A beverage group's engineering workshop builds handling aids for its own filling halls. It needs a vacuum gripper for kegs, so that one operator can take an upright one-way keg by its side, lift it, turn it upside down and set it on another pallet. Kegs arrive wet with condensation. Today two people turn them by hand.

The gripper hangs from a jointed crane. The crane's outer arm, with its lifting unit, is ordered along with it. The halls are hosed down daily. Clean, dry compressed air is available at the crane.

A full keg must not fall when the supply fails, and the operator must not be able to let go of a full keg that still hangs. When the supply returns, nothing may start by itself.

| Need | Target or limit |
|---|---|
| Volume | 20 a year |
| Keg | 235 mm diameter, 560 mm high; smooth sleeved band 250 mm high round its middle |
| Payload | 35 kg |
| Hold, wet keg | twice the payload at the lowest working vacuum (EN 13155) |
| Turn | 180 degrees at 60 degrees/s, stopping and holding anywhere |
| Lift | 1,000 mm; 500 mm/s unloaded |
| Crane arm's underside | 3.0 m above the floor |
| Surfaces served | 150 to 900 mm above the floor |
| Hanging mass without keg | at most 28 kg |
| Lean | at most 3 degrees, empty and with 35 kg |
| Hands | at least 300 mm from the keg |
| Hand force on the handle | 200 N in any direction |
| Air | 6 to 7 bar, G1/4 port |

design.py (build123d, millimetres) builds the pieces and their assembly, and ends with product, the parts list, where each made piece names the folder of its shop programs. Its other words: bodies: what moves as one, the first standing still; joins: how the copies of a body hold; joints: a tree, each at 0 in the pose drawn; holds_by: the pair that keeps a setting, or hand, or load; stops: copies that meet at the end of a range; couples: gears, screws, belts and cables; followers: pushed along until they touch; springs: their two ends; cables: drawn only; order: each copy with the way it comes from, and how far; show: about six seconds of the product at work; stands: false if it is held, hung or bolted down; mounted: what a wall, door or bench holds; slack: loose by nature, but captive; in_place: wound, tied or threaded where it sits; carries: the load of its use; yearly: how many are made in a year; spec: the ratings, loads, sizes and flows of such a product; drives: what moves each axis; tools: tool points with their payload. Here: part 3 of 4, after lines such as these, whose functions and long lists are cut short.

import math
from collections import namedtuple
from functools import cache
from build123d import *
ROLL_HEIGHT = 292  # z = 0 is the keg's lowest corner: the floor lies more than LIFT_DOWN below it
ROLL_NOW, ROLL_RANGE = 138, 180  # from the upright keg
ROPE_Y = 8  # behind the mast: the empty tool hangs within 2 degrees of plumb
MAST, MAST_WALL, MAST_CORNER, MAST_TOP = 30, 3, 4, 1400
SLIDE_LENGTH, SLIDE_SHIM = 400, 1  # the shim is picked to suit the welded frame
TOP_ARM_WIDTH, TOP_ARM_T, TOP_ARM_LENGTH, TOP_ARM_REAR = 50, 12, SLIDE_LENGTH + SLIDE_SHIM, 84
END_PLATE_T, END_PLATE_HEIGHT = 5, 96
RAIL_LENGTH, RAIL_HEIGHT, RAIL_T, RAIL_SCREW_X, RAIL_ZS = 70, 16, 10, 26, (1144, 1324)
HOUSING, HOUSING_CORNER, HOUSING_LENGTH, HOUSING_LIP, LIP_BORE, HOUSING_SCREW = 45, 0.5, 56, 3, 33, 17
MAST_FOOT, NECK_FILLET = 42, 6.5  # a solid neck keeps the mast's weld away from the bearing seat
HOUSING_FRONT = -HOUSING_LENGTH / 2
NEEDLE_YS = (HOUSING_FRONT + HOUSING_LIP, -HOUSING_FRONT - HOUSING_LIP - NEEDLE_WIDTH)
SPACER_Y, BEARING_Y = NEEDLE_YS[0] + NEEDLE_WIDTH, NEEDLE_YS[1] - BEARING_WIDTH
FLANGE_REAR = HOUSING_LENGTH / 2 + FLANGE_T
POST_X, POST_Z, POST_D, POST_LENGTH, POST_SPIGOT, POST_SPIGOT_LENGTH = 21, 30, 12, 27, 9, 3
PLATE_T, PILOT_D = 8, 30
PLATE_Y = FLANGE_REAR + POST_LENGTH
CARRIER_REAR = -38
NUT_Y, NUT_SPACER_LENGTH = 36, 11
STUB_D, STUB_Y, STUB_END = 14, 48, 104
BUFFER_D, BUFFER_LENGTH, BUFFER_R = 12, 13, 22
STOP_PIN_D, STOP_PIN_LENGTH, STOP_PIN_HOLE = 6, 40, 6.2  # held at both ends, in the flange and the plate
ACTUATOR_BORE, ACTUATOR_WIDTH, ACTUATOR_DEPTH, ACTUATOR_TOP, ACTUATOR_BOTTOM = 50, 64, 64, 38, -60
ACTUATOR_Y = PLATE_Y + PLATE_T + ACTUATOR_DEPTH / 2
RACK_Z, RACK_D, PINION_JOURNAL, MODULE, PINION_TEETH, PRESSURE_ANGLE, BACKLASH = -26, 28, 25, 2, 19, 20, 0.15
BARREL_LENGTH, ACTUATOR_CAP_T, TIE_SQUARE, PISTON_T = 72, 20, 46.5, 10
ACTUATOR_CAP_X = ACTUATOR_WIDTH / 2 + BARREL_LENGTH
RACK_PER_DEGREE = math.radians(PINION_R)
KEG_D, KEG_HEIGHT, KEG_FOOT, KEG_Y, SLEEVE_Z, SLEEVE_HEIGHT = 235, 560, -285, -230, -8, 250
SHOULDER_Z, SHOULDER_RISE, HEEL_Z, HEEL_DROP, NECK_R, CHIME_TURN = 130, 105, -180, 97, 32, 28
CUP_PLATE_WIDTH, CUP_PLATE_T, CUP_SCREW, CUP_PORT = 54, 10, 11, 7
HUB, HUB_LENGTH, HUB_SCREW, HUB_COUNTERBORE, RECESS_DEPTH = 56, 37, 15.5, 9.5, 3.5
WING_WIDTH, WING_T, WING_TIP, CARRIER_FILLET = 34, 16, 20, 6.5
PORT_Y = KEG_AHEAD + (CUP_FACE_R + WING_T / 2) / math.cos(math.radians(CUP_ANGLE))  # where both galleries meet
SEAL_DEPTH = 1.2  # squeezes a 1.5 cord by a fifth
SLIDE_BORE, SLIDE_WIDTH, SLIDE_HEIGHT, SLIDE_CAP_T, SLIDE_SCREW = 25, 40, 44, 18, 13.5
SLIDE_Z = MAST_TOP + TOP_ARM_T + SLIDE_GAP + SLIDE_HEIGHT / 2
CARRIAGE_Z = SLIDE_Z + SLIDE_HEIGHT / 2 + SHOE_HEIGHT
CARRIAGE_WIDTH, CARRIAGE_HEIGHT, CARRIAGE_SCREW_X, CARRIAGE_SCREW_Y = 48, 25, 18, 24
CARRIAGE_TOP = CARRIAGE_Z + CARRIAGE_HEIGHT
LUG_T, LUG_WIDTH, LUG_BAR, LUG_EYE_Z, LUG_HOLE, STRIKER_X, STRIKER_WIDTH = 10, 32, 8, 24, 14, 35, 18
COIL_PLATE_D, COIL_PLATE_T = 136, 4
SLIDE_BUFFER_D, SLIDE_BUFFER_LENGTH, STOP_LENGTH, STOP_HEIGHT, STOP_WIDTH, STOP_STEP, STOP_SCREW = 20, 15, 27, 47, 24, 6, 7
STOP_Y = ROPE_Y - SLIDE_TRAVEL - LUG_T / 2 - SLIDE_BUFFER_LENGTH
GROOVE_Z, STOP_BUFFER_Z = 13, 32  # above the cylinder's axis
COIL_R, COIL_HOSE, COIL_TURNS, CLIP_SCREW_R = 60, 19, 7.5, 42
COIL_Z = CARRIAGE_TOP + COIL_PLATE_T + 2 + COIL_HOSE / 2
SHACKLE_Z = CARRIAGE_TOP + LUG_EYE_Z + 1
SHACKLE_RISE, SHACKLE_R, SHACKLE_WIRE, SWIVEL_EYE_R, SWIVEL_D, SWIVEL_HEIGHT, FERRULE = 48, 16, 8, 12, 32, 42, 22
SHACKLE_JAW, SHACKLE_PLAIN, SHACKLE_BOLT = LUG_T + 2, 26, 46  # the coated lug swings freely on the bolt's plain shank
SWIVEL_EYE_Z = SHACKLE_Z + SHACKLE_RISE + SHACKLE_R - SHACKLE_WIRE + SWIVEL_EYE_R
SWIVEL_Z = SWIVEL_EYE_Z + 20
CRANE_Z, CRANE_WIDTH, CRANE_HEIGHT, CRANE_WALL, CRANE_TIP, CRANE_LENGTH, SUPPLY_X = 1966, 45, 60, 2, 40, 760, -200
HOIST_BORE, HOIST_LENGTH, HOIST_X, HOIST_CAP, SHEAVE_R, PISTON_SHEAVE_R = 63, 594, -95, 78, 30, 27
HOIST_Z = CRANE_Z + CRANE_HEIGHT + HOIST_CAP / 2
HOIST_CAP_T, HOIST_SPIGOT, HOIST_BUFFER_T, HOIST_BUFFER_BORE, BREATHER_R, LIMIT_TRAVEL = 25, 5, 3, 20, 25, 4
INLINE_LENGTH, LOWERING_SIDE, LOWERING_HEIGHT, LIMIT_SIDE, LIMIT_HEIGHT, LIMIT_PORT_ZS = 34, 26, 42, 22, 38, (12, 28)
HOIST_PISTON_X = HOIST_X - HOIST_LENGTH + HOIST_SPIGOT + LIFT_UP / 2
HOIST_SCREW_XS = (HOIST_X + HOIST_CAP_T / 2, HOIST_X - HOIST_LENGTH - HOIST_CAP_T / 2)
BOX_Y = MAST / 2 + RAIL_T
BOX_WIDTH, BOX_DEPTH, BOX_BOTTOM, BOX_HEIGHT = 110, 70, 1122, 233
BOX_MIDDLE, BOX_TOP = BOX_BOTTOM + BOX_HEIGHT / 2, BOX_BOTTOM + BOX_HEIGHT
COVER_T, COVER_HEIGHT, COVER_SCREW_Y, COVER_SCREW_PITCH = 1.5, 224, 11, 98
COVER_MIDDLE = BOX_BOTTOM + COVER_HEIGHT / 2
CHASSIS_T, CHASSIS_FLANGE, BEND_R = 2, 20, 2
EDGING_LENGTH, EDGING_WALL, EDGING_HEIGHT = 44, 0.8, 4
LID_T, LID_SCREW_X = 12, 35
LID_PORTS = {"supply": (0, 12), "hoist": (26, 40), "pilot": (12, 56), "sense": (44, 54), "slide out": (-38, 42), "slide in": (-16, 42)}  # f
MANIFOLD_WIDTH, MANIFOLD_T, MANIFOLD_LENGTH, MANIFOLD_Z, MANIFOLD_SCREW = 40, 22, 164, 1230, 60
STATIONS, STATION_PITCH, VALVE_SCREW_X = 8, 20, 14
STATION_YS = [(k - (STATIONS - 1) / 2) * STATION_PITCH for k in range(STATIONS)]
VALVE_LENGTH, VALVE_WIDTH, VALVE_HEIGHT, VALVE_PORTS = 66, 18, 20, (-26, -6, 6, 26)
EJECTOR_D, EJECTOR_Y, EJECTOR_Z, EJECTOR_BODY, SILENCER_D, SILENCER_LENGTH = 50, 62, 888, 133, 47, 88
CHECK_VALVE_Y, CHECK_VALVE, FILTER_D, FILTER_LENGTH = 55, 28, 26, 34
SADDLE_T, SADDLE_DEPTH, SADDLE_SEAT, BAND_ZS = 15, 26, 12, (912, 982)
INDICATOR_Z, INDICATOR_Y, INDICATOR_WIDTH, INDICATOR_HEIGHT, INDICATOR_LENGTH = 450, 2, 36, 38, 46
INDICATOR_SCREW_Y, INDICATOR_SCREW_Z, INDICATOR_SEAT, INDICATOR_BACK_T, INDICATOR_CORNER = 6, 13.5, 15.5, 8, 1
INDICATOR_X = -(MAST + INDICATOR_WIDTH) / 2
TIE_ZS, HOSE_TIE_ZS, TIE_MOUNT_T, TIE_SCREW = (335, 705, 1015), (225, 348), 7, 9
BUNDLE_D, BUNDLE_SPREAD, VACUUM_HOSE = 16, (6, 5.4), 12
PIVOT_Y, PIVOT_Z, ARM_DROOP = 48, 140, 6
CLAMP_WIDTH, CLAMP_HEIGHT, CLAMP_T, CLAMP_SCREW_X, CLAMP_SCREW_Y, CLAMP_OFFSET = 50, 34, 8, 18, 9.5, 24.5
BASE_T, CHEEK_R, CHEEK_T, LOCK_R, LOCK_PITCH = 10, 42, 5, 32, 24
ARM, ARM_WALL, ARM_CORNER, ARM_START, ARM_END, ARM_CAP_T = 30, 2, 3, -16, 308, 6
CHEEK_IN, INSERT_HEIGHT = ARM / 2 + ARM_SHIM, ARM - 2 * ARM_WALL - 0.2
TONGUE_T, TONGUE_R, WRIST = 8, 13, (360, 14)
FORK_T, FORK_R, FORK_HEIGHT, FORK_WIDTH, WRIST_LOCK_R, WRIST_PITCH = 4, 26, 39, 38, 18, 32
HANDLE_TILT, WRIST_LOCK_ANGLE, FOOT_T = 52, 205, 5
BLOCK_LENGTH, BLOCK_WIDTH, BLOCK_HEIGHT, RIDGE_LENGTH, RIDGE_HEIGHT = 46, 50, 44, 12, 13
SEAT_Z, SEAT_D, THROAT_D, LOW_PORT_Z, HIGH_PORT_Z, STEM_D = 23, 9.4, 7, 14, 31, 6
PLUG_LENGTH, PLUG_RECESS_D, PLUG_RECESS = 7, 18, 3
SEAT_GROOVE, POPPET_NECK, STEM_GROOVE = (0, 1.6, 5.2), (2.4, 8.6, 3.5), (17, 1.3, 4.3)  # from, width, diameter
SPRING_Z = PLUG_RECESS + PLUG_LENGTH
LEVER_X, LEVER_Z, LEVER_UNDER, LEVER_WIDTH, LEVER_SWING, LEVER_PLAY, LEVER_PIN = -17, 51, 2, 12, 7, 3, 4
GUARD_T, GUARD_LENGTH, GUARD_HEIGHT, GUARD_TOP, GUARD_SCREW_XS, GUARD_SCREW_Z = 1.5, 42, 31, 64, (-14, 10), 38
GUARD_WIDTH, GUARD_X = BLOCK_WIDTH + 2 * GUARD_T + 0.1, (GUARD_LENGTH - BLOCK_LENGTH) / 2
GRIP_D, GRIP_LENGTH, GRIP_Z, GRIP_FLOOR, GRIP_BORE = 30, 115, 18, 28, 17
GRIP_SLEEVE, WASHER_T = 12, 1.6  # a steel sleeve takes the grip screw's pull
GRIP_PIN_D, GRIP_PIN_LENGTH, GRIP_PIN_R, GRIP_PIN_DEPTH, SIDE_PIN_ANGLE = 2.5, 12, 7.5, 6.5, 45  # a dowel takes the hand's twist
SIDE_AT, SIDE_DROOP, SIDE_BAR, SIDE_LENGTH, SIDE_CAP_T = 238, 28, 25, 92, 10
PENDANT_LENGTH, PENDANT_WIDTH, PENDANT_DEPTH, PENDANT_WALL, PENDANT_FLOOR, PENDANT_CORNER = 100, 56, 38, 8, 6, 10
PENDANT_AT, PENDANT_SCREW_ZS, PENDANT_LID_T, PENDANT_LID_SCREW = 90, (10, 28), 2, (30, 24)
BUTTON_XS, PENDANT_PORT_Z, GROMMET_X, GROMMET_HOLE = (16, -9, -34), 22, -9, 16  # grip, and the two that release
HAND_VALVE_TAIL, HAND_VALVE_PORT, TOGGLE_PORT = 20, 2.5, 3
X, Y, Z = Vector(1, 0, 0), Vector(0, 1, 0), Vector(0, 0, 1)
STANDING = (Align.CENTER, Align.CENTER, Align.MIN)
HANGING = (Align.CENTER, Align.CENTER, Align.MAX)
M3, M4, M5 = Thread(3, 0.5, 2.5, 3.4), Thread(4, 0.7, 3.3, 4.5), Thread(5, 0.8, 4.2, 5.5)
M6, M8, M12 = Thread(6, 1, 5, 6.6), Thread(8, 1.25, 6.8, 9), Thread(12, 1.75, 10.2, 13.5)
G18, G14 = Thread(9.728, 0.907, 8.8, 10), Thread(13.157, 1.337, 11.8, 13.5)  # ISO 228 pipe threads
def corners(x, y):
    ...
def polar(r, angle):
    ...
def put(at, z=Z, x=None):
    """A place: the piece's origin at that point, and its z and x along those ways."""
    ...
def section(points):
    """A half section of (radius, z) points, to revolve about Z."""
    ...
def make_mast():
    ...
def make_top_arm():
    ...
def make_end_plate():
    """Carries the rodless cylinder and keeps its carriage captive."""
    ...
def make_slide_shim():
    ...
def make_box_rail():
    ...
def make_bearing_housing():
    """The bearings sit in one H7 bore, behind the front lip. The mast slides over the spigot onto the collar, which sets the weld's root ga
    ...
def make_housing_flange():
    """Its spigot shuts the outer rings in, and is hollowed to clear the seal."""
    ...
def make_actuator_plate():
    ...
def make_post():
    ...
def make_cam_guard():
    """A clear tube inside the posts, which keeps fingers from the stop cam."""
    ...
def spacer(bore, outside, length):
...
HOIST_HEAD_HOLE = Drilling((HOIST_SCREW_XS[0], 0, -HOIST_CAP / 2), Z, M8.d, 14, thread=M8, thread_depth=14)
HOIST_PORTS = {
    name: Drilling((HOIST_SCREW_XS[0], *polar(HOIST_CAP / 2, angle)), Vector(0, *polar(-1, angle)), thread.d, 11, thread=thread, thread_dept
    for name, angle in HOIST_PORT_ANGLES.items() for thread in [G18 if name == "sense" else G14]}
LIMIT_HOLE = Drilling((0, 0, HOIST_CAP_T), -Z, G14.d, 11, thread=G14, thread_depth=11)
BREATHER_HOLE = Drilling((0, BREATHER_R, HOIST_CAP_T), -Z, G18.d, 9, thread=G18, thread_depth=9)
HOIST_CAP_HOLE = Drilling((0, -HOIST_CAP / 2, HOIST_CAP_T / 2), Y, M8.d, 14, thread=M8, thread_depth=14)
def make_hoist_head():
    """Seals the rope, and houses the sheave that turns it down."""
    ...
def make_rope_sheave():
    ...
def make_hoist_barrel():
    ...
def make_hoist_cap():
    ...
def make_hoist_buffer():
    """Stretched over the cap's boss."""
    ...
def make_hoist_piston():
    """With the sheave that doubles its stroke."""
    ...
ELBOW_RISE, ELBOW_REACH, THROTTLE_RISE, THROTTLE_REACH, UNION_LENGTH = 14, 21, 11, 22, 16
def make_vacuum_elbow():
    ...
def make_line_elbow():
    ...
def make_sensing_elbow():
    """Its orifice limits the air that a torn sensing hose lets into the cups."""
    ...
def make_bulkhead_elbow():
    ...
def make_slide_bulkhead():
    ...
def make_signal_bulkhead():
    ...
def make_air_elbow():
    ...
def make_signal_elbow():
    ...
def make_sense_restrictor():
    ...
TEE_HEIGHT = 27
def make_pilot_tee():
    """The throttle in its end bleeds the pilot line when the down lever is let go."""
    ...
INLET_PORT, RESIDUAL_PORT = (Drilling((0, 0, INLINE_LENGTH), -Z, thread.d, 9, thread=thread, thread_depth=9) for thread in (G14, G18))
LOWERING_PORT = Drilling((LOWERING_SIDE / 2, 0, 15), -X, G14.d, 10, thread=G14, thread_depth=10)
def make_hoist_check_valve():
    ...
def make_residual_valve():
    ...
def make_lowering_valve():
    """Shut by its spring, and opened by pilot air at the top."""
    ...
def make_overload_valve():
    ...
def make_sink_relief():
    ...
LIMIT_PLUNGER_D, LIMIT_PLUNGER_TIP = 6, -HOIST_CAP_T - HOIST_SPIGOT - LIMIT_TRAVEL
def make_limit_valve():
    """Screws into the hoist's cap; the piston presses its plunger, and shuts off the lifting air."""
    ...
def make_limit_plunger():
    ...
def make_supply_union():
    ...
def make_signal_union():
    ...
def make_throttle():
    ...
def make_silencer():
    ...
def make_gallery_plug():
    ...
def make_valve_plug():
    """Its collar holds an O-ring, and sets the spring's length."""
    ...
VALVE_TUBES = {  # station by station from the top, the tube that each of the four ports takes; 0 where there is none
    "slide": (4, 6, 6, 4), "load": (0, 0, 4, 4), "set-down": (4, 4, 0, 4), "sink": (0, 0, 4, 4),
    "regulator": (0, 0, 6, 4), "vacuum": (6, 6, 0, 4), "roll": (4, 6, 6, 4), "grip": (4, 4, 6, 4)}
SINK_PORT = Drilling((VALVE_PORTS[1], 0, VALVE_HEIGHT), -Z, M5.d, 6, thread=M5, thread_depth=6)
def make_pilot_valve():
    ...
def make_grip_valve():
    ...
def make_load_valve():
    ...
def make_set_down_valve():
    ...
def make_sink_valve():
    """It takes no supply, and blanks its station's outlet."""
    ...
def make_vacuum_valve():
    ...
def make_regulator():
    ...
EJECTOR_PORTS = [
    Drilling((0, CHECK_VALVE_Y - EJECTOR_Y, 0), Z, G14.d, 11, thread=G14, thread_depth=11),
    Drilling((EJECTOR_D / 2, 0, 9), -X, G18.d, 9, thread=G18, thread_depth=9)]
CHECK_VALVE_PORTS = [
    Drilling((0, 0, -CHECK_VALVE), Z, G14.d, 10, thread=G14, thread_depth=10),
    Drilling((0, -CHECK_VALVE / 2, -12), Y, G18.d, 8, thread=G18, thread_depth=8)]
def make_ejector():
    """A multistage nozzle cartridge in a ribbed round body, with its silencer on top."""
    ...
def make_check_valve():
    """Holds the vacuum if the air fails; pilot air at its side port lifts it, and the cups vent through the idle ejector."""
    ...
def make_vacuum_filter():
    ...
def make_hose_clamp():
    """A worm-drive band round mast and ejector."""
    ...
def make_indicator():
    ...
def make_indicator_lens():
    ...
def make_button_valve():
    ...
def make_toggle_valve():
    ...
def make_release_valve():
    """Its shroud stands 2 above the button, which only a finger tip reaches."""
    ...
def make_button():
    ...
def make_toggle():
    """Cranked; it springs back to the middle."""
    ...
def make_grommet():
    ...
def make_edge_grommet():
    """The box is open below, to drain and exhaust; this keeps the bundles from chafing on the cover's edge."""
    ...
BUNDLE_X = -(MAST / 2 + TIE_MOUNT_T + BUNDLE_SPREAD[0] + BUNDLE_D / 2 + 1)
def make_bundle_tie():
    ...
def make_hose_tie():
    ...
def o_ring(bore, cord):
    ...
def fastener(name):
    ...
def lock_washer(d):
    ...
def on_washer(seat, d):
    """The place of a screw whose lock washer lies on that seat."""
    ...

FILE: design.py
def make_press_nut():
    with BuildPart() as part:
        revolve(section([(M4.d / 2, -0.9), (PRESS_NUT_HOLE / 2, -0.9), (PRESS_NUT_HOLE / 2, 0), (7.9 / 2, 0), (7.9 / 2, 2), (M4.d / 2, 2)]), Axis.Z)
    return part.part


def make_grip_sleeve():
    return spacer(8.4, GRIP_SLEEVE - 0.05, GRIP_FLOOR)


def make_grip_washer():
    with BuildPart() as part:
        Cylinder(8, WASHER_T, align=STANDING)
        Cylinder(8.4 / 2, WASHER_T, align=STANDING, mode=Mode.SUBTRACT)
    return part.part


def dowel(d, length):
    with BuildPart() as part:
        Cylinder(d / 2, length, align=STANDING)
        chamfer(part.edges().filter_by(GeomType.CIRCLE), d / 10)
    return part.part


def make_lever_pin():
    return dowel(LEVER_PIN, BLOCK_WIDTH)


def make_grip_pin():
    return dowel(GRIP_PIN_D, GRIP_PIN_LENGTH)


def make_stop_pin():
    return dowel(STOP_PIN_D, STOP_PIN_LENGTH)


# ================================================================ the keg, which the gripper only holds
def keg_section(inset):
    R, top = KEG_D / 2 - 0.5 - inset, KEG_FOOT + KEG_HEIGHT - 18
    with BuildSketch(Plane.XZ) as sketch:
        with Locations((0, SHOULDER_Z)):
            Ellipse(R, SHOULDER_RISE - inset)
        with Locations((0, HEEL_Z)):
            Ellipse(R, HEEL_DROP - inset)
            Rectangle(2 * R, SHOULDER_Z - HEEL_Z, align=(Align.CENTER, Align.MIN))
        Rectangle(2 * (NECK_R - inset), top, align=(Align.CENTER, Align.MIN))
        Rectangle(KEG_D, 2 * KEG_HEIGHT, align=(Align.MIN, Align.CENTER), mode=Mode.INTERSECT)
    return sketch.sketch


def make_keg():
    with BuildPart() as part:
        revolve(keg_section(0), Axis.Z)
        revolve(keg_section(1), Axis.Z, mode=Mode.SUBTRACT)
    return part.part


def make_keg_sleeve():
    with BuildPart() as part:
        Cylinder(KEG_D / 2, SLEEVE_HEIGHT)
        Cylinder(KEG_D / 2 - 0.5, SLEEVE_HEIGHT, mode=Mode.SUBTRACT)
    return part.part


def make_keg_base():
    foot = KEG_FOOT
    with BuildPart() as part:
        revolve(section([(104, foot), (119, foot), (119, foot + 9), (114, foot + 11), (109, foot + 64), (104, foot + 64)]), Axis.Z)
        revolve(keg_section(0), Axis.Z, mode=Mode.SUBTRACT)
    return part.part


CHIME_RIM_Z, CHIME_RIM = 262, (117, 129)  # half side, reach of the corners
CHIME_SKIRT = [(188, 82, 100), (232, 75, 91), (CHIME_RIM_Z, 85, 124)]  # height, half side, reach
CHIME_ARCH = [(-66, 180), (66, 180), (62, 202), (21, 227), (-21, 227), (-62, 202)]
CHIME_HAND_HOLE = [(50, -42), (96, -65), (96, 65), (50, 42)]


def chime_outline(z, side, reach):
    with BuildSketch(Plane.XY.offset(z)) as sketch:
        Rectangle(2 * side, 2 * side, rotation=45)
        Rectangle(2 * reach, 2 * reach, mode=Mode.INTERSECT)
        fillet(sketch.vertices(), 8)
    return sketch.sketch


def make_keg_chime():
    """A square rim of four handles on four legs, round the valve."""
    top = KEG_FOOT + KEG_HEIGHT
    with BuildPart() as part:
        loft([chime_outline(*row) for row in CHIME_SKIRT], ruled=True)
        extrude(chime_outline(CHIME_RIM_Z, *CHIME_RIM), top - CHIME_RIM_Z)
        for turn in (45, 135):
            with BuildSketch(Plane.XZ.rotated((0, 0, turn))):
                Polygon(*CHIME_ARCH, align=None)
            extrude(amount=KEG_D, both=True, mode=Mode.SUBTRACT)
        with BuildSketch() as holes:
            with PolarLocations(0, 4, start_angle=45):
                Polygon(*CHIME_HAND_HOLE, align=None)
            fillet(holes.vertices(), 8)
        extrude(amount=top, mode=Mode.SUBTRACT)
        with Locations((0, 0, top)):
            Cylinder(NECK_R - 6, 14, align=HANGING, mode=Mode.SUBTRACT)
        revolve(keg_section(0), Axis.Z, mode=Mode.SUBTRACT)
    return part.part


# ================================================================ places
TOOL = Pos(0, 0, ROLL_HEIGHT)
HEAD = TOOL * Rot(0, -ROLL_NOW, 0)
SPINDLE = HEAD * put((0, 0, 0), Y, X)
CARRIER = HEAD * Pos(0, CARRIER_REAR, 0)
CUPS = [CARRIER * Location(wing(side)) for side in (1, -1)]
KEG = HEAD * Pos(0, KEG_Y, 0)
ELBOWS = [CARRIER * put((0, PORT_Y, s * HUB / 2), Z * s, polar(1, 125)) for s in (1, -1)]
RING = TOOL * put((0, 0, 0), Y, X)  # z along the roll axis, y down
ACTUATOR = RING * Pos(0, 0, ACTUATOR_Y)
RACK_WAYS = [TOOL * put((0, ACTUATOR_Y, RACK_Z), X * s, Y * s) for s in (1, -1)]
ROLL_THROTTLES = [way * put((0, 32, ACTUATOR_CAP_X + ACTUATOR_CAP_T / 2), Y, (-s, 0, -1)) for way, s in zip(RACK_WAYS, (1, -1))]

SLIDE_ENDS = [TOOL * put((0, TOP_ARM_REAR, SLIDE_Z), Y, -X), TOOL * put((0, TOP_ARM_REAR - SLIDE_LENGTH, SLIDE_Z), -Y, X)]
ARM_ENDS = [SLIDE_ENDS[0], SLIDE_ENDS[1] * Pos(0, 0, SLIDE_SHIM)]
SLIDE_PORT_YS = (TOP_ARM_REAR - SLIDE_CAP_T / 2, TOP_ARM_REAR - SLIDE_LENGTH + SLIDE_CAP_T / 2)
SLIDE_THROTTLES = [TOOL * put((-SLIDE_WIDTH / 2, y, SLIDE_Z), -X, toward) for y, toward in zip(SLIDE_PORT_YS, (-Y, Y))]
SLIDE_PLUGS = [TOOL * put((SLIDE_WIDTH / 2, y, SLIDE_Z), X) for y in SLIDE_PORT_YS]
STOP = TOOL * put((SLIDE_WIDTH / 2, STOP_Y, SLIDE_Z + GROOVE_Z - STOP_SCREW_UP), -Y, X)
ROPE = TOOL * Pos(0, ROPE_Y, 0)
CRANE, HOIST = ROPE * Pos(0, 0, CRANE_Z), ROPE * Pos(0, 0, HOIST_Z)
HOIST_FITTINGS = {name: HOIST * put(hole.at, -hole.along, X if name == "sense" else -X) for name, hole in HOIST_PORTS.items()}
CRANE_ELBOWS = [CRANE * put(SUPPLY_PORT.at, -Y, X), HOIST_FITTINGS["inlet"] * Pos(0, 0, INLINE_LENGTH)]
RESIDUAL = HOIST_FITTINGS["lowering"] * put(LOWERING_PORT.at, X)
HOIST_END = HOIST * put((HOIST_X - HOIST_LENGTH, 0, 0), -X, -Y)
LIMIT = HOIST_END * Pos(LIMIT_HOLE.at)
COIL_CLIPS = [ROPE * Pos(CLIP_SCREW_R, 0, CARRIAGE_TOP + COIL_PLATE_T), CRANE * put(CRANE_CLIP_HOLE.at, -Z, -X)]

CHASSIS = TOOL * put((0, BOX_Y, BOX_MIDDLE), Y, X)
LID = TOOL * Pos(0, BOX_Y + CHASSIS_T, BOX_TOP - LID_T)
BULKHEADS = {name: LID * put((x, y, LID_T), Z, Y if x >= 0 else polar(1, 235)) for name, (x, y) in LID_PORTS.items()}
MANIFOLD = TOOL * put((0, BOX_Y + CHASSIS_T, MANIFOLD_Z), Y, X)
VALVES = dict(zip(VALVE_TUBES, (MANIFOLD * Pos(0, y, MANIFOLD_T) for y in STATION_YS)))

MANIFOLD_UNIONS = [MANIFOLD * put(hole.at, -hole.along) for hole in MANIFOLD_GALLERY]
EJECTOR = TOOL * Pos(0, EJECTOR_Y, EJECTOR_Z)
CHECK = TOOL * Pos(0, CHECK_VALVE_Y, EJECTOR_Z)
AIR_ELBOWS = [EJECTOR * put(EJECTOR_PORTS[1].at, X, Z), CHECK * put(CHECK_VALVE_PORTS[1].at, -Y, -Z)]
INDICATOR = TOOL * put((INDICATOR_X, INDICATOR_Y, INDICATOR_Z), Y, X)
TIE_MOUNTS = [*[TOOL * put((-MAST / 2, 0, z), -X, Z) for z in TIE_ZS], *[TOOL * put((MAST / 2, 0, z), X, Z) for z in HOSE_TIE_ZS]]

PIVOT = TOOL * put((0, PIVOT_Y, PIVOT_Z), X, Y)  # x to the rear, y up, z across
HANDLE_ARM = PIVOT * Rot(0, 0, -ARM_DROOP)
TONGUE = HANDLE_ARM * Pos(*WRIST)
FORK = TONGUE * Rot(0, 0, ARM_DROOP - HANDLE_TILT)
BLOCK = FORK * put((0, FORK_HEIGHT + FOOT_T, 0), Y, X)
LEVERS = [BLOCK * put((LEVER_X, y + LEVER_WIDTH / 2, LEVER_Z), -Y, X) for y in POPPET_YS]
POPPETS = [BLOCK * Pos(0, y, SEAT_Z) for y in POPPET_YS]
BLOCK_FITTINGS = [BLOCK * put(at, -X, way) for at, way in zip(BLOCK_PORTS, (-Z, -Z, (0, 1, -0.8), (0, -1, -0.8)))]
THROTTLED_EXHAUSTS = [BLOCK_FITTINGS[3] * Pos(0, 0, TEE_HEIGHT), RESIDUAL * Pos(0, 0, INLINE_LENGTH), HOIST_END * Pos(BREATHER_HOLE.at)]
BAR = HANDLE_ARM * put((SIDE_AT, 0, ARM / 2 + BASE_T), (0, *polar(1, 90 + SIDE_DROOP)), X)
PENDANT = BAR * put((-(SIDE_BAR + PENDANT_WIDTH) / 2, 0, PENDANT_AT), -Z, Y)
GRIPS = [BLOCK * put((BLOCK_LENGTH / 2, 0, GRIP_Z), X, Z), BAR * Pos(0, 0, SIDE_LENGTH + SIDE_CAP_T) * Rot(0, 0, SIDE_PIN_ANGLE)]
BUTTONS = [PENDANT * put((x, 0, 0), -Z, Y) for x in BUTTON_XS]
TOGGLE = PENDANT * put((PENDANT_LENGTH / 2, 0, PENDANT_PORT_Z), X, Y)

COIL_PLATE_WASHERS = [ROPE * Pos(x, y, CARRIAGE_TOP + COIL_PLATE_T) for x, y in corners(CARRIAGE_SCREW_X, CARRIAGE_SCREW_Y)]
BOX_WASHERS = [CHASSIS * Pos(x, y, CHASSIS_T) for x, y in RAIL_SCREWS]
LID_WASHERS = [CHASSIS * put((x, y, 0), -Z) for x, y in LID_SCREWS]
MANIFOLD_WASHERS = [MANIFOLD * put((x, y, -CHASSIS_T), -Z) for x, y in MANIFOLD_SCREWS]
COVER_WASHERS = [TOOL * put((s * BOX_WIDTH / 2, BOX_Y + COVER_SCREW_Y, z), X * s) for s in (1, -1) for z in COVER_SCREW_ZS]
GUARD_WASHERS = [BLOCK * put((x, s * GUARD_WIDTH / 2, GUARD_SCREW_Z), Y * s) for s in (1, -1) for x in GUARD_SCREW_XS]
PENDANT_WASHERS = [BAR * put(hole.at, X) * Pos(0, 0, ARM_WALL) for hole in SIDE_BAR_HOLES]
PENDANT_LID_WASHERS = [PENDANT * Pos(x, y, PENDANT_DEPTH + PENDANT_LID_T) for x, y in PENDANT_LID_SCREWS]

if __name__ == "__main__":
    end_plate, box_rail, post, clamp_plate, cheek, fork_plate = make_end_plate(), make_box_rail(), make_post(), make_clamp_plate(), make_cheek(), make_fork_plate()
    cup_plate, suction_cup, inlet_screen, saddle, grip, lever = make_cup_plate(), make_suction_cup(), make_inlet_screen(), make_ejector_saddle(), make_grip(), make_lever()
    needle_inner, needle_outer, barrel, actuator_cap, end_cap_screw = make_needle_inner_ring(), make_needle_outer_ring(), make_actuator_barrel(), make_actuator_cap(), make_end_cap_screw()
    stroke_screw, slide_cap, throttle, bulkhead_elbow, slide_bulkhead = make_stroke_screw(), make_slide_cap(), make_throttle(), make_bulkhead_elbow(), make_slide_bulkhead()
    air_elbow, gallery_plug, valve_plug, pilot_valve, line_elbow = make_air_elbow(), make_gallery_plug(), make_valve_plug(), make_pilot_valve(), make_line_elbow()
    hose_clamp, bundle_tie, hose_tie, release_valve, button = make_hose_clamp(), make_bundle_tie(), make_hose_tie(), make_release_valve(), make_button()
    coil_clip, press_nut, arm_shim = make_coil_clip(), make_press_nut(), make_arm_shim()
    slide_rail, signal_bulkhead, silencer, grip_pin = make_slide_rail(), make_signal_bulkhead(), make_silencer(), make_grip_pin()
    poppet, poppet_spring, grip_sleeve, grip_washer = make_poppet(), make_poppet_spring(), make_grip_sleeve(), make_grip_washer()
    cup_seal, valve_seal, seat_seal, stem_seal = o_ring(9, 1.5), o_ring(5, 1.5), o_ring(SEAT_GROOVE[2], 1.5), o_ring(4.3, 1)
    assembly = Compound(children=[
        CRANE * make_crane_arm(),  # Crane arm-1
        HOIST * make_hoist_head(),  # Hoist head-1
        HOIST * put(SHEAVE_CENTRE, Y) * make_rope_sheave(),  # Rope sheave-1
        HOIST * put((HOIST_X, 0, 0), -X) * make_hoist_barrel(),  # Hoist barrel-1
        HOIST_END * make_hoist_cap(),  # Hoist cap-1
        HOIST_END * Pos(0, 0, -HOIST_SPIGOT) * make_hoist_buffer(),  # Hoist buffer-1
        LIMIT * make_limit_valve(),  # Limit valve-1
        LIMIT * Pos(0, 0, LIMIT_PLUNGER_TIP) * make_limit_plunger(),  # Limit plunger-1
        HOIST_FITTINGS["inlet"] * make_hoist_check_valve(),  # Hoist check valve-1
        HOIST_FITTINGS["lowering"] * make_lowering_valve(),  # Lowering valve-1
        RESIDUAL * make_residual_valve(),  # Residual valve-1
        HOIST_FITTINGS["overload"] * make_overload_valve(),  # Overload valve-1
        HOIST_FITTINGS["sense"] * make_sense_restrictor(),  # Sense restrictor-1
        HOIST * put((HOIST_PISTON_X, 0, 0), X, Y) * make_hoist_piston(),  # Hoist piston-1
        *[CRANE * put((x, 0, CRANE_HEIGHT - CRANE_WALL), -Z) * fastener("Hoist screw") for x in HOIST_SCREW_XS],  # Hoist screw
        *[place * line_elbow for place in CRANE_ELBOWS],  # Crane elbow
        ROPE * Pos(0, 0, SWIVEL_Z) * make_swivel_body(),  # Swivel body-1
        ROPE * Pos(0, 0, SWIVEL_EYE_Z) * make_swivel_eye(),  # Swivel eye-1
        ROPE * Pos(0, 0, SHACKLE_Z) * make_shackle(),  # Shackle-1
        ROPE * put((0, SHACKLE_JAW / 2 + SHACKLE_WIRE, SHACKLE_Z), Y) * make_shackle_bolt(),  # Shackle bolt-1
        ROPE * put((0, -SHACKLE_JAW / 2 - SHACKLE_WIRE, SHACKLE_Z), -Y) * fastener("Shackle nut"),  # Shackle nut-1

        TOOL * Pos(0, 0, MAST_FOOT) * make_mast(),  # Mast-1
        TOOL * Pos(0, TOP_ARM_REAR - TOP_ARM_LENGTH / 2, MAST_TOP) * make_top_arm(),  # Top arm-1
        *[end * Pos(0, MAST_TOP - SLIDE_Z, 0) * end_plate for end in ARM_ENDS],  # End plate
        *[TOOL * put((0, MAST / 2, z), Y, X) * box_rail for z in RAIL_ZS],  # Box rail
        RING * Pos(0, 0, HOUSING_FRONT) * make_bearing_housing(),  # Bearing housing-1

        *[RING * Pos(0, 0, y) * needle_outer for y in NEEDLE_YS],  # Needle bearing outer ring
        *[SPINDLE * Pos(0, 0, y) * needle_inner for y in NEEDLE_YS],  # Needle bearing inner ring
        RING * Pos(0, 0, BEARING_Y) * make_outer_ring(),  # Bearing outer ring-1
        SPINDLE * Pos(0, 0, BEARING_Y) * make_inner_ring(),  # Bearing inner ring-1
        RING * Pos(0, 0, SPACER_Y) * make_outer_spacer(),  # Outer spacer-1
        SPINDLE * Pos(0, 0, SPACER_Y) * make_inner_spacer(),  # Inner spacer-1
        SPINDLE * Pos(0, 0, SPINDLE_FLANGE_REAR) * make_shoulder_ring(),  # Shoulder ring-1
        SPINDLE * Pos(0, 0, NUT_Y - NUT_SPACER_LENGTH) * make_nut_spacer(),  # Nut spacer-1
        SPINDLE * make_spindle(),  # Spindle-1
        SPINDLE * Pos(0, 0, NUT_Y) * make_locknut(),  # Locknut-1
        SPINDLE * Location(KEY_PLANE) * make_key(),  # Key-1
        SPINDLE * put((0, 0, STUB_Y), Z, -X) * make_stop_cam(),  # Stop cam-1
        RING * Pos(0, 0, -HOUSING_FRONT) * make_housing_flange(),  # Housing flange-1
        *[RING * Pos(x, y, FLANGE_REAR) * fastener("Flange screw") for x, y in corners(HOUSING_SCREW, HOUSING_SCREW)],  # Flange screw
        *[RING * Pos(x, y, FLANGE_REAR) * post for x, y in corners(POST_X, POST_Z)],  # Post
        RING * Pos(0, 0, FLANGE_REAR) * make_cam_guard(),  # Cam guard-1
        RING * Pos(0, 0, PLATE_Y) * make_actuator_plate(),  # Actuator plate-1
        RING * Pos(0, -BUFFER_R, PLATE_Y - BUFFER_LENGTH) * make_roll_buffer(),  # Roll buffer-1
        RING * Pos(0, -BUFFER_R, PLATE_Y + PLATE_T - STOP_PIN_LENGTH - 1) * make_stop_pin(),  # Stop pin-1
        *[RING * put((x, y, -HOUSING_FRONT), -Z) * fastener("Actuator screw") for x, y in corners(POST_X, POST_Z)],  # Actuator screw
        ACTUATOR * make_actuator_body(),  # Actuator body-1
        *[way * Pos(0, 0, ACTUATOR_WIDTH / 2) * barrel for way in RACK_WAYS],  # Actuator barrel
        *[way * Pos(0, 0, ACTUATOR_CAP_X) * actuator_cap for way in RACK_WAYS],  # Actuator cap
        *[way * Pos(x, y, ACTUATOR_CAP_X + TIE_SEAT) * end_cap_screw for way in RACK_WAYS for x, y in TIE_SCREWS],  # End cap screw
        *[way * Pos(0, 0, ACTUATOR_CAP_X) * stroke_screw for way in RACK_WAYS],  # Stroke screw
        SPINDLE * Pos(0, 0, ACTUATOR_Y) * make_pinion(),  # Pinion-1
        RACK_WAYS[0] * Pos(0, 0, (ROLL_NOW - ROLL_RANGE / 2) * RACK_PER_DEGREE) * make_rack(),  # Rack-1
        *[place * throttle for place in (*ROLL_THROTTLES, *SLIDE_THROTTLES, BLOCK_FITTINGS[2])],  # Throttle

        CARRIER * make_cup_carrier(),  # Cup carrier-1
        *[CARRIER * put((x, HUB_COUNTERBORE - HUB_LENGTH, z), -Y) * fastener("Carrier screw") for x, z in corners(HUB_SCREW, HUB_SCREW)],  # Carrier screw
        *[cup * put((0, WING_TIP, -WING_T / 2), Y) * gallery_plug for cup in CUPS],  # Gallery plug
        *[cup * Pos(0, 0, SEAL_DEPTH / 2) * cup_seal for cup in CUPS],  # Cup seal
        *[cup * cup_plate for cup in CUPS],  # Cup plate
        *[cup * Pos(0, 0, CUP_PLATE_T) * suction_cup for cup in CUPS],  # Suction cup
        *[cup * Pos(0, 0, CUP_PLATE_T) * inlet_screen for cup in CUPS],  # Inlet screen
        *[cup * put((x, 0, -WING_T), -Z) * fastener("Cup screw") for cup in CUPS for x in (CUP_SCREW, -CUP_SCREW)],  # Cup screw
        ELBOWS[0] * make_sensing_elbow(),  # Sensing elbow-1
        ELBOWS[1] * make_vacuum_elbow(),  # Vacuum elbow-1

        SLIDE_ENDS[0] * Pos(0, 0, SLIDE_CAP_T - SLIDE_LENGTH) * make_slide_barrel(),  # Slide barrel-1
        *[end * Pos(0, 0, -SLIDE_LENGTH / 2) * slide_rail for end in SLIDE_ENDS],  # Slide rail
        SLIDE_ENDS[1] * make_slide_shim(),  # Slide shim-1
        *[end * Pos(0, 0, -SLIDE_CAP_T) * slide_cap for end in SLIDE_ENDS],  # Slide cap
        *[place * gallery_plug for place in SLIDE_PLUGS],  # Port plug
        SLIDE_ENDS[0] * Pos(0, 0, ROPE_Y - TOP_ARM_REAR) * make_slide_carriage(),  # Slide carriage-1
        TOOL * put((SLIDE_WIDTH / 2 - 6, STOP_Y - STOP_LENGTH / 2, SLIDE_Z + GROOVE_Z), X, Z) * make_slot_nut(),  # Slot nut-1
        *[end * Pos(x, y, END_PLATE_T) * fastener("Cylinder screw") for end in ARM_ENDS for x, y in corners(SLIDE_SCREW, SLIDE_SCREW)],  # Cylinder screw
        STOP * make_slide_stop(),  # Slide stop-1
        STOP * put(STOP_TOP_HOLES[0].at, -STOP_TOP_HOLES[0].along) * make_slide_buffer(),  # Slide buffer-1
        *[STOP * put(hole.at, X) * fastener("Stop screw") for hole in STOP_CROSS_HOLES],  # Stop screw
        ROPE * Pos(0, 0, CARRIAGE_Z) * make_carriage_block(),  # Carriage block-1
        *[ROPE * Pos(0, 0, CARRIAGE_Z) * put(hole.at, -X) * fastener("Carriage screw") for hole in CARRIAGE_CROSS_HOLES[:2]],  # Carriage screw
        ROPE * put((0, LUG_T / 2, CARRIAGE_TOP), -Y, X) * make_lug(),  # Lug-1
        ROPE * Pos(0, 0, CARRIAGE_TOP) * make_coil_plate(),  # Coil plate-1
        *[seat * lock_washer(6) for seat in COIL_PLATE_WASHERS],  # Lock washer M6
        *[on_washer(seat, 6) * fastener("Coil plate screw") for seat in COIL_PLATE_WASHERS],  # Coil plate screw
        *[place * coil_clip for place in COIL_CLIPS],  # Coil clip
        *[place * Pos(0, 0, 2) * fastener("Clip screw") for place in COIL_CLIPS],  # Clip screw

        CHASSIS * make_box_chassis(),  # Box chassis-1
        *[CHASSIS * put(hole.at, hole.along) * Pos(0, 0, CHASSIS_T) * press_nut for hole in CHASSIS_HOLES],  # Press nut
        *[seat * lock_washer(5) for seat in BOX_WASHERS],  # Lock washer M5
        *[on_washer(seat, 5) * fastener("Box screw") for seat in BOX_WASHERS],  # Box screw
        LID * make_box_lid(),  # Box lid-1
        *[seat * lock_washer(4) for seat in LID_WASHERS],  # Lock washer M4
        *[on_washer(seat, 4) * fastener("Lid screw") for seat in LID_WASHERS],  # Lid screw
        *[BULKHEADS[name] * bulkhead_elbow for name in ("supply", "hoist")],  # Bulkhead elbow
        *[BULKHEADS[name] * slide_bulkhead for name in ("slide out", "slide in")],  # Slide bulkhead
        *[BULKHEADS[name] * signal_bulkhead for name in ("pilot", "sense")],  # Signal bulkhead
        MANIFOLD * make_manifold(),  # Manifold-1
        *[seat * lock_washer(4) for seat in MANIFOLD_WASHERS],  # Lock washer M4
        *[on_washer(seat, 4) * fastener("Manifold screw") for seat in MANIFOLD_WASHERS],  # Manifold screw
        MANIFOLD_UNIONS[0] * make_signal_union(),  # Signal union-1
        MANIFOLD_UNIONS[1] * make_supply_union(),  # Supply union-1
        *[place * Pos(0, 0, -SEAL_DEPTH / 2) * valve_seal for place in VALVES.values()],  # Valve seal
        VALVES["slide"] * pilot_valve,  # Slide valve-1
        VALVES["load"] * make_load_valve(),  # Load valve-1
        VALVES["set-down"] * make_set_down_valve(),  # Set-down valve-1
        VALVES["sink"] * make_sink_valve(),  # Sink valve-1
        VALVES["sink"] * Pos(SINK_PORT.at) * make_sink_relief(),  # Sink relief-1
        VALVES["regulator"] * make_regulator(),  # Regulator-1
        VALVES["vacuum"] * make_vacuum_valve(),  # Vacuum valve-1
        VALVES["roll"] * pilot_valve,  # Roll valve-1
        VALVES["grip"] * make_grip_valve(),  # Grip valve-1
        *[place * Pos(x, 0, VALVE_HEIGHT) * fastener("Valve screw") for place in VALVES.values() for x in (VALVE_SCREW_X, -VALVE_SCREW_X)],  # Valve screw
        TOOL * put((0, BOX_Y + BOX_DEPTH, COVER_MIDDLE), -Y, X) * make_box_cover(),  # Box cover-1
        *[seat * lock_washer(4) for seat in COVER_WASHERS],  # Lock washer M4
        *[on_washer(seat, 4) * fastener("Cover screw") for seat in COVER_WASHERS],  # Cover screw
        TOOL * Pos((COVER_T - BOX_WIDTH) / 2, BOX_Y + CHASSIS_FLANGE + 1 + EDGING_LENGTH / 2, BOX_BOTTOM) * make_edge_grommet(),  # Edge grommet-1

        *[TOOL * Pos(0, MAST / 2, z - SADDLE_T / 2) * saddle for z in BAND_ZS],  # Ejector saddle
        *[TOOL * put((0, MAST / 2 + SADDLE_SEAT, z), Y) * fastener("Saddle screw") for z in BAND_ZS],  # Saddle screw
        EJECTOR * make_ejector(),  # Ejector-1
        CHECK * make_check_valve(),  # Check valve-1
        CHECK * Pos(0, 0, -CHECK_VALVE) * make_vacuum_filter(),  # Vacuum filter-1
        *[place * air_elbow for place in (*AIR_ELBOWS, BLOCK_FITTINGS[0])],  # Air elbow
        *[TOOL * Pos(0, 0, z) * hose_clamp for z in BAND_ZS],  # Hose clamp
        INDICATOR * make_indicator_housing(),  # Indicator housing-1
        *[INDICATOR * put(hole.at, -X) * Pos(0, 0, -hole.depth) * fastener("Indicator screw") for hole in INDICATOR_COUNTERBORES],  # Indicator screw
        INDICATOR * Pos(0, 0, -INDICATOR_BACK_T) * make_indicator_back(),  # Indicator back-1
        INDICATOR * Pos(0, 0, INDICATOR_LENGTH) * make_indicator(),  # Indicator-1
        INDICATOR * Pos(0, 0, INDICATOR_LENGTH + 7) * make_indicator_lens(),  # Indicator lens-1
        *[place * bundle_tie for place in TIE_MOUNTS[:len(TIE_ZS)]],  # Bundle tie
        *[place * hose_tie for place in TIE_MOUNTS[len(TIE_ZS):]],  # Hose tie
        *[place * Pos(TIE_SCREW, 0, TIE_MOUNT_T - 4) * fastener("Tie screw") for place in TIE_MOUNTS],  # Tie screw

        TOOL * put((0, MAST / 2, PIVOT_Z), Y, X) * make_bracket_base(),  # Bracket base-1
        *[PIVOT * Pos(0, 0, z) * cheek for z in (CHEEK_IN, -CHEEK_IN - CHEEK_T)],  # Cheek
        *[TOOL * put((0, -MAST / 2, PIVOT_Z + s * CLAMP_OFFSET), -Y, X) * clamp_plate for s in (1, -1)],  # Clamp plate
        HANDLE_ARM * put((SIDE_AT, 0, -ARM / 2), -Z, Y) * clamp_plate,  # Clamp plate-3
        *[TOOL * put((x, -MAST / 2 - CLAMP_T, PIVOT_Z + z), -Y) * fastener("Clamp screw") for x, z in BRACKET_SCREWS],  # Clamp screw
        *[HANDLE_ARM * put((SIDE_AT + s, n, -ARM / 2 - CLAMP_T), -Z) * fastener("Clamp screw") for n, s in CLAMP_SCREWS],  # Clamp screw
        HANDLE_ARM * put((0, 0, 0), X, Z) * make_handle_arm(),  # Handle arm-1
        HANDLE_ARM * Pos(0, 0, -INSERT_HEIGHT / 2) * make_arm_insert(),  # Arm insert-1
        *[HANDLE_ARM * Pos(0, 0, z) * arm_shim for z in (ARM / 2, -CHEEK_IN)],  # Arm shim
        HANDLE_ARM * put((ARM_END, 0, 0), X, Z) * make_arm_cap(),  # Arm cap-1
        TONGUE * Pos(0, 0, -TONGUE_T / 2) * make_tongue(),  # Tongue-1
        HANDLE_ARM * put((0, 0, -CHEEK_IN - CHEEK_T), -Z) * fastener("Pivot bolt"),  # Pivot bolt-1
        HANDLE_ARM * Pos(0, 0, CHEEK_IN + CHEEK_T) * fastener("Pivot nut"),  # Pivot nut-1

        HANDLE_ARM * put((LOCK_R, 0, -CHEEK_IN - CHEEK_T), -Z) * fastener("Lock screw"),  # Lock screw-1
        HANDLE_ARM * Pos(LOCK_R, 0, CHEEK_IN + CHEEK_T) * fastener("Lock nut"),  # Lock nut-1
        *[FORK * Pos(0, 0, z) * fork_plate for z in (TONGUE_T / 2, -TONGUE_T / 2 - FORK_T)],  # Fork plate
        BLOCK * Pos(0, 0, -FOOT_T) * make_handle_foot(),  # Handle foot-1
        TONGUE * put((0, 0, -TONGUE_T / 2 - FORK_T), -Z) * fastener("Wrist bolt"),  # Wrist bolt-1
        TONGUE * Pos(0, 0, TONGUE_T / 2 + FORK_T) * fastener("Pivot nut"),  # Pivot nut-2
        TONGUE * put((*WRIST_LOCK, -TONGUE_T / 2 - FORK_T), -Z) * fastener("Wrist lock screw"),  # Wrist lock screw-1
        TONGUE * Pos(*WRIST_LOCK, TONGUE_T / 2 + FORK_T) * fastener("Wrist lock nut"),  # Wrist lock nut-1

        BLOCK * make_control_block(),  # Control block-1
        *[BLOCK * put((x, y, -FOOT_T), -Z) * fastener("Foot screw") for x, y in FOOT_SCREWS],  # Foot screw
        *[place * poppet for place in POPPETS],  # Poppet
        *[place * Pos(0, 0, SEAT_GROOVE[1] / 2) * seat_seal for place in POPPETS],  # Seat seal
        *[place * Pos(0, 0, STEM_GROOVE[0] + STEM_GROOVE[1] / 2) * stem_seal for place in POPPETS],  # Stem seal
        *[BLOCK * Pos(0, y, SPRING_Z) * poppet_spring for y in POPPET_YS],  # Poppet spring
        *[BLOCK * put((0, y, PLUG_RECESS), -Z) * valve_plug for y in POPPET_YS],  # Valve plug
        LEVERS[0] * lever,  # Up lever-1
        LEVERS[1] * lever,  # Down lever-1
        BLOCK * put((LEVER_X, -BLOCK_WIDTH / 2, LEVER_Z), Y) * make_lever_pin(),  # Lever pin-1
        BLOCK * put((GUARD_X, 0, GUARD_TOP), -Z, Y) * make_lever_guard(),  # Lever guard-1
        *[seat * lock_washer(3) for seat in GUARD_WASHERS],  # Lock washer M3
        *[on_washer(seat, 3) * fastener("Guard screw") for seat in GUARD_WASHERS],  # Guard screw
        BLOCK_FITTINGS[1] * make_signal_elbow(),  # Signal elbow-1
        BLOCK_FITTINGS[3] * make_pilot_tee(),  # Pilot tee-1
        *[place * silencer for place in THROTTLED_EXHAUSTS],  # Silencer
        *[place * Pos(GRIP_PIN_R, 0, -GRIP_PIN_LENGTH / 2) * grip_pin for place in GRIPS],  # Grip pin
        *[place * grip for place in GRIPS],  # Grip
        *[place * grip_sleeve for place in GRIPS],  # Grip sleeve
        *[place * Pos(0, 0, GRIP_FLOOR) * grip_washer for place in GRIPS],  # Grip washer
        *[place * Pos(0, 0, GRIP_FLOOR + WASHER_T) * fastener("Grip screw") for place in GRIPS],  # Grip screw

        HANDLE_ARM * put((SIDE_AT, 0, ARM / 2), Z, Y) * make_side_plate(),  # Side plate-1
        BAR * make_side_bar(),  # Side bar-1
        BAR * Pos(0, 0, SIDE_LENGTH) * make_side_cap(),  # Side cap-1
        PENDANT * make_button_box(),  # Button box-1
        *[seat * lock_washer(5) for seat in PENDANT_WASHERS],  # Lock washer M5
        *[on_washer(seat, 5) * fastener("Button box screw") for seat in PENDANT_WASHERS],  # Button box screw
        PENDANT * Pos(0, 0, PENDANT_DEPTH) * make_button_lid(),  # Button lid-1
        *[seat * lock_washer(3) for seat in PENDANT_LID_WASHERS],  # Lock washer M3
        *[on_washer(seat, 3) * fastener("Button lid screw") for seat in PENDANT_LID_WASHERS],  # Button lid screw
        BUTTONS[0] * make_button_valve(),  # Button valve-1
        BUTTONS[0] * Pos(0, 0, 8) * button,  # Grip button-1
        *[place * release_valve for place in BUTTONS[1:]],  # Release valve
        *[place * Pos(0, 0, 8) * button for place in BUTTONS[1:]],  # Release button
        TOGGLE * make_toggle_valve(),  # Toggle valve-1
        TOGGLE * Pos(0, 0, 8) * make_toggle(),  # Toggle-1
        PENDANT * Pos(GROMMET_X, 0, PENDANT_DEPTH + PENDANT_LID_T) * make_grommet(),  # Grommet-1

        KEG * make_keg(),  # Keg-1
        KEG * Pos(0, 0, SLEEVE_Z) * make_keg_sleeve(),  # Keg sleeve-1
        KEG * make_keg_base(),  # Keg base-1
        KEG * Rot(0, 0, CHIME_TURN) * make_keg_chime(),  # Keg chime-1
    ])

# ================================================================ the product
RED, BLACK, BRIGHT = "#dc141a paint", "black plastic", "chrome"
STEEL, FRAME_STEEL, ALUMINIUM, STAINLESS, ACETAL = "mild steel S235", "structural steel S355", "aluminium 6061-T6", "stainless steel 304", "acetal (POM)"
SHAFT_STEEL, CLEAR = "alloy steel 42CrMo4", "acrylic"


def made(name, material, finish):
    return {name: {"folder": name.lower().replace(" ", "_"), "material": material, "finish": finish}}


def bought(name, what, finish, grams, material=None, **more):
    return {name: {"bought": what, "finish": finish, "grams": grams, **({"material": material} if material else {}), **more}}


def male(thread, start, end):
    return {"male": True, "d": thread.d, "pitch": thread.pitch, "from": [0, 0, start], "to": [0, 0, end]}


def female(holes):
    return [{"male": False, "d": h.thread.d, "pitch": h.thread.pitch, "from": list(h.at), "to": list(Vector(h.at) + h.along * h.thread_depth)} for h in holes]


def each(name, count, first=1):
    return [f"{name}-{k}" for k in range(first, first + count)]


def spot(place, *point):
    return [round(v, 3) for v in (place * Pos(*point)).position]


def way(place, direction=Z):
    return [round(v, 6) for v in (place * Pos(direction)).position - place.position]


def step(copies, direction, travel, **more):
    return {"put": [copies] if isinstance(copies, str) else copies, "from": list(direction), "travel": travel, **more}


def locked(screws, washers, direction, travel):
    """Screws go in on their lock washers."""
    return step(washers, direction, travel), step(screws, direction, travel)


def hose(d, *stretches, finish="black rubber"):
    """Stretches are (body, points); a point is (x, y, z) in tool coordinates, or (place, x, y, z, direction) at a fitting."""
    rows = []
    for body, points in stretches:
        for p in points:
            rows.append((body, Vector(spot(p[0], *p[1:4])), Vector(way(p[0], p[4]))) if len(p) == 5 else (body, Vector(spot(TOOL, *p)), None))
    legs = [(b[1] - a[1]).normalized() for a, b in zip(rows, rows[1:])]
    headings = [(a + b).normalized() for a, b in zip([legs[0], *legs], [*legs, legs[-1]])]
    return {"d": d, "finish": finish, "through": [[body, list(at), [round(v, 4) for v in given or heading]] for (body, at, given), heading in zip(rows, headings)]}


def mouth(place, reach, rise, leaving):
    """The tube's end in an elbow or throttle."""
    return place, reach, 0, rise, X if leaving else -X


def from_elbow(place):
    return mouth(place, ELBOW_REACH, ELBOW_RISE, True)


def to_elbow(place):
    return mouth(place, ELBOW_REACH, ELBOW_RISE, False)


def to_throttle(place):
    return mouth(place, THROTTLE_REACH, THROTTLE_RISE, False)


def port(valve, number, leaving=True):
    return VALVES[valve], VALVE_PORTS[number], 0, VALVE_HEIGHT + 3, Z if leaving else -Z


HANDLE_BUNDLE_TOP, HEAD_BUNDLE_TOP = (-38, 72, BOX_BOTTOM - 2), (-36, 50, BOX_BOTTOM - 2)


def valve_tube(valve, number, across, up, *rest):
    """A tube that leaves a port, and bends at three diameters to run that way under the cover."""
    d, heading = VALVE_TUBES[valve][number], Vector(across, 0, up).normalized()
    at = Vector(spot(VALVES[valve], VALVE_PORTS[number], 0, VALVE_HEIGHT + 3)) - Z * ROLL_HEIGHT + (heading + Y) * 3 * d
    return hose(d, ("frame", [port(valve, number), (TOOL, *at, heading), *rest]))


def under_lid(name, heading):
    return BULKHEADS[name], 0, 0, -LID_T - 2, heading


def at_button(number, side, heading):
    return PENDANT, BUTTON_XS[number], side * HAND_VALVE_PORT, HAND_VALVE_TAIL, heading


def link(start, end):
    """A tube that arches from one valve's port to another's."""
    d, ends = VALVE_TUBES[start[0]][start[1]], [Vector(spot(*port(*p)[:4])) for p in (start, end)]
    crown = (ends[0] + ends[1]) / 2 - Z * ROLL_HEIGHT + Y * (6.5 + 2 * d)
    return hose(d, ("frame", [port(*start), (TOOL, *crown, (ends[1] - ends[0]).normalized()), port(*end, False)]))


def beside_mast(side, rows):
    """One of the two wrapped bundles that run side by side down the mast."""
    return [(x + side * BUNDLE_SPREAD[0], y - side * BUNDLE_SPREAD[1], z) for x, y, z in rows]


BUNDLE_WAY = [(BUNDLE_X, 0, TIE_ZS[2] + 8), (BUNDLE_X, 0, TIE_ZS[2] - 8), (-39, 2, 945), (-36, 4, 820), (BUNDLE_X, 0, TIE_ZS[1] + 8), (BUNDLE_X, 0, TIE_ZS[1] - 8),
              (-40, -10, 590), (-37, -22, 485), (-36, -22, 425), (BUNDLE_X, 0, TIE_ZS[0] + 8), (BUNDLE_X, 0, TIE_ZS[0] - 8)]
COIL_TOP, COIL_STEPS = CRANE_Z - 2 - COIL_HOSE / 2, round(8 * COIL_TURNS)
COIL_WAY = [(ROPE, *polar(COIL_R, 45 * k), COIL_Z + (COIL_TOP - COIL_Z) * k / COIL_STEPS,
             Vector(*polar(2 * math.pi * COIL_R * COIL_TURNS, 45 * k + 90), (COIL_TOP - COIL_Z) * (0 < k < COIL_STEPS)).normalized()) for k in range(COIL_STEPS + 1)]
LIFT_REDUCER, SENSE_TEES = (36, 78, 1250), [(47, 86, z) for z in (1250, 1228, 1200, 1186)]
HEAD_FORK, HANDLE_FORK = (-37, 66, 100), (-34, 385, 118)

ACTUATOR_NAME = "rack and pinion rotary actuator, bore 50, 180 degrees, 20 N m at 6 bar, end cushions, hollow keyed shaft"
CYLINDER_NAME = "rodless air cylinder with ball guide, bore 25, stroke 248, 295 N at 6 bar, 1500 N across its carriage"
HOIST_NAME = "crane arm with air lifting cylinder, bore 63, 2:1 rope of 3, 1008 stroke, 840 N at 6 bar"
SWIVEL_NAME = "thrust bearing swivel with shackle, 500 kg"
BEARING_NAME, NEEDLE_NAME = "ball bearing 6904-2RS 20x37x9", "needle roller bearing NA4904-2RS 20x37x17"
CUP_NAME = "oblong suction cup 205x105, orange NBR vulcanised onto its aluminium plate"
LIMIT_NAME = "2/2 plunger valve G1/4, normally open, spring return, for 8 tube"
RELEASE_NAME, TOGGLE_NAME = "3/2 shrouded push-button valve G1/4", "5/3 lever valve G1/4, spring-centred, exhausting in the middle"
KEG_NAME = "one-way PET keg, 20 litres"
ACTUATOR_COPIES = ["Actuator body-1", *each("Actuator barrel", 2), *each("Actuator cap", 2), *each("End cap screw", 8), *each("Stroke screw", 2), "Pinion-1", "Rack-1"]
CYLINDER_COPIES = ["Slide barrel-1", *each("Slide rail", 2), *each("Slide cap", 2), "Slide carriage-1", "Slot nut-1"]
HOIST_COPIES = ["Crane arm-1", "Hoist head-1", "Rope sheave-1", "Hoist barrel-1", "Hoist cap-1", "Hoist buffer-1"]
KEG_COPIES = ["Keg-1", "Keg sleeve-1", "Keg base-1", "Keg chime-1"]
VALVE_COPIES = ["Slide valve-1", "Load valve-1", "Set-down valve-1", "Sink valve-1", "Regulator-1", "Vacuum valve-1", "Roll valve-1", "Grip valve-1"]
UP, BACK, ACROSS, ALONG_ARM, OUT = Vector(way(BLOCK)), Vector(way(BLOCK, X)), X, Vector(way(HANDLE_ARM, X)), Vector(way(BAR))

product = {
    "name": "Vacuum gripper for kegs",
    "yearly": 20,
    "pieces": {
        **made("Mast", FRAME_STEEL, RED), **made("Top arm", FRAME_STEEL, RED), **made("End plate", STEEL, RED), **made("Box rail", STEEL, RED),
        **made("Bearing housing", FRAME_STEEL, RED), **made("Housing flange", STEEL, RED), **made("Actuator plate", STEEL, RED), **made("Post", STEEL, RED),
        **made("Outer spacer", STEEL, "steel"), **made("Inner spacer", STEEL, "steel"), **made("Nut spacer", STEEL, "steel"),
        **made("Spindle", SHAFT_STEEL, RED), **made("Shoulder ring", STEEL, "steel"), **made("Stop cam", FRAME_STEEL, RED), **made("Cam guard", CLEAR, "clear"),
        **made("Cup carrier", ALUMINIUM, RED), **made("Slide shim", STAINLESS, "stainless steel"),
        **made("Carriage block", ALUMINIUM, "aluminium"), **made("Lug", FRAME_STEEL, RED), **made("Coil plate", STEEL, "black paint"), **made("Slide stop", ALUMINIUM, "aluminium"),
        **made("Box chassis", STEEL, RED), **made("Box cover", STAINLESS, "stainless steel"), **made("Box lid", ALUMINIUM, RED), **made("Manifold", ALUMINIUM, "aluminium"),
        **made("Ejector saddle", ACETAL, BLACK), **made("Indicator housing", ALUMINIUM, "aluminium"), **made("Indicator back", ALUMINIUM, "black anodised aluminium"),
        **made("Clamp plate", FRAME_STEEL, RED), **made("Bracket base", STEEL, RED), **made("Cheek", STEEL, RED), **made("Handle arm", STEEL, RED), **made("Arm cap", STEEL, RED),
        **made("Arm insert", ALUMINIUM, "aluminium"), **made("Arm shim", STAINLESS, "stainless steel"),
        **made("Tongue", FRAME_STEEL, RED), **made("Fork plate", STEEL, RED), **made("Handle foot", STEEL, RED),
        **made("Control block", ALUMINIUM, "black anodised aluminium"), **made("Poppet", "brass C360", "brass"), **made("Poppet spring", STAINLESS, "stainless steel"),
        "Up lever": {"folder": "lever", "material": ALUMINIUM, "finish": "#1f5a46 paint"}, "Down lever": {"folder": "lever", "material": ALUMINIUM, "finish": RED},
        **made("Lever guard", STAINLESS, "stainless steel"), **made("Grip", ACETAL, BLACK),
        **made("Side plate", STEEL, RED), **made("Side bar", STEEL, RED), **made("Side cap", STEEL, RED),
        **made("Button box", ALUMINIUM, "aluminium"), **made("Button lid", STAINLESS, "stainless steel"),

        **bought("Crane arm", HOIST_NAME, RED, 2500, threads=female([SUPPLY_PORT, CRANE_CLIP_HOLE])),
        **bought("Hoist head", HOIST_NAME, "black paint", 800, threads=female([HOIST_HEAD_HOLE, *HOIST_PORTS.values()])),
        **bought("Rope sheave", HOIST_NAME, "steel", 100),
        **bought("Hoist barrel", HOIST_NAME, "aluminium", 820), **bought("Hoist cap", HOIST_NAME, "black paint", 330, threads=female([HOIST_CAP_HOLE, LIMIT_HOLE, BREATHER_HOLE])),
        **bought("Hoist piston", HOIST_NAME, "aluminium", 350), **bought("Hoist buffer", HOIST_NAME, "black rubber", 4),
        **bought("Hoist check valve", "non-return valve G1/4, male and female", BRIGHT, 45, threads=[male(G14, 0, -8), *female([INLET_PORT])]),
        **bought("Lowering valve", "2/2 air-piloted blocking valve G1/4, normally closed, with manual override", BLACK, 75, threads=[male(G14, 0, -8), *female([LOWERING_PORT])]),
        **bought("Residual valve", "in-line relief valve G1/4, set to 1.2 bar", BRIGHT, 48, threads=[male(G14, 0, -8), *female([RESIDUAL_PORT])]),
        **bought("Overload valve", "safety valve G1/4, set to 4.7 bar", "brass", 55, threads=[male(G14, 0, -8)]),
        **bought("Sense restrictor", "push-in elbow G1/8 for 4 tube, with a 1.0 orifice", BRIGHT, 13, threads=[male(G18, 0, -6)]),
        **bought("Limit valve", LIMIT_NAME, "aluminium", 55, threads=[male(G14, 0, -8)]), **bought("Limit plunger", LIMIT_NAME, "stainless steel", 10),
        **bought("Shackle bolt", "shackle bolt M12x46 with plain shank, grade 8.8", "zinc steel", 56, threads=[male(M12, -SHACKLE_PLAIN, -SHACKLE_BOLT)]),
        **bought("Coil clip", "P-clip for a 19 hose", BLACK, 2, "PA6"),
        **bought("Swivel body", SWIVEL_NAME, "blackened steel", 220), **bought("Swivel eye", SWIVEL_NAME, "zinc steel", 70), **bought("Shackle", SWIVEL_NAME, "zinc steel", 90),
        **bought("Actuator body", ACTUATOR_NAME, "grey paint", 820, threads=female(ACTUATOR_HOLES)), **bought("Actuator barrel", ACTUATOR_NAME, "grey paint", 220, threads=female(BARREL_HOLES)),
        **bought("Actuator cap", ACTUATOR_NAME, "black paint", 200, threads=female([ACTUATOR_PORT, STROKE_HOLE])),
        **bought("End cap screw", ACTUATOR_NAME, "zinc steel", 18, threads=[male(M8, -TIE_SEAT, -TIE_SEAT - 14)]),
        **bought("Stroke screw", ACTUATOR_NAME, "zinc steel", 40, threads=[male(M12, ACTUATOR_CAP_T, 0)]),
        **bought("Pinion", ACTUATOR_NAME, "steel", 380), **bought("Rack", ACTUATOR_NAME, "steel", 620),
        **bought("Slide barrel", CYLINDER_NAME, "aluminium", 830), **bought("Slide cap", CYLINDER_NAME, "grey paint", 75, threads=female(SLIDE_CAP_HOLES)),
        **bought("Slide rail", CYLINDER_NAME, "steel", 220), **bought("Slide carriage", CYLINDER_NAME, "aluminium", 360), **bought("Slot nut", CYLINDER_NAME, "zinc steel", 7, threads=female(SLOT_NUT_HOLES)),
        **bought("Bearing outer ring", BEARING_NAME, "steel", 26, "bearing steel 100Cr6"), **bought("Bearing inner ring", BEARING_NAME, "steel", 11, "bearing steel 100Cr6"),
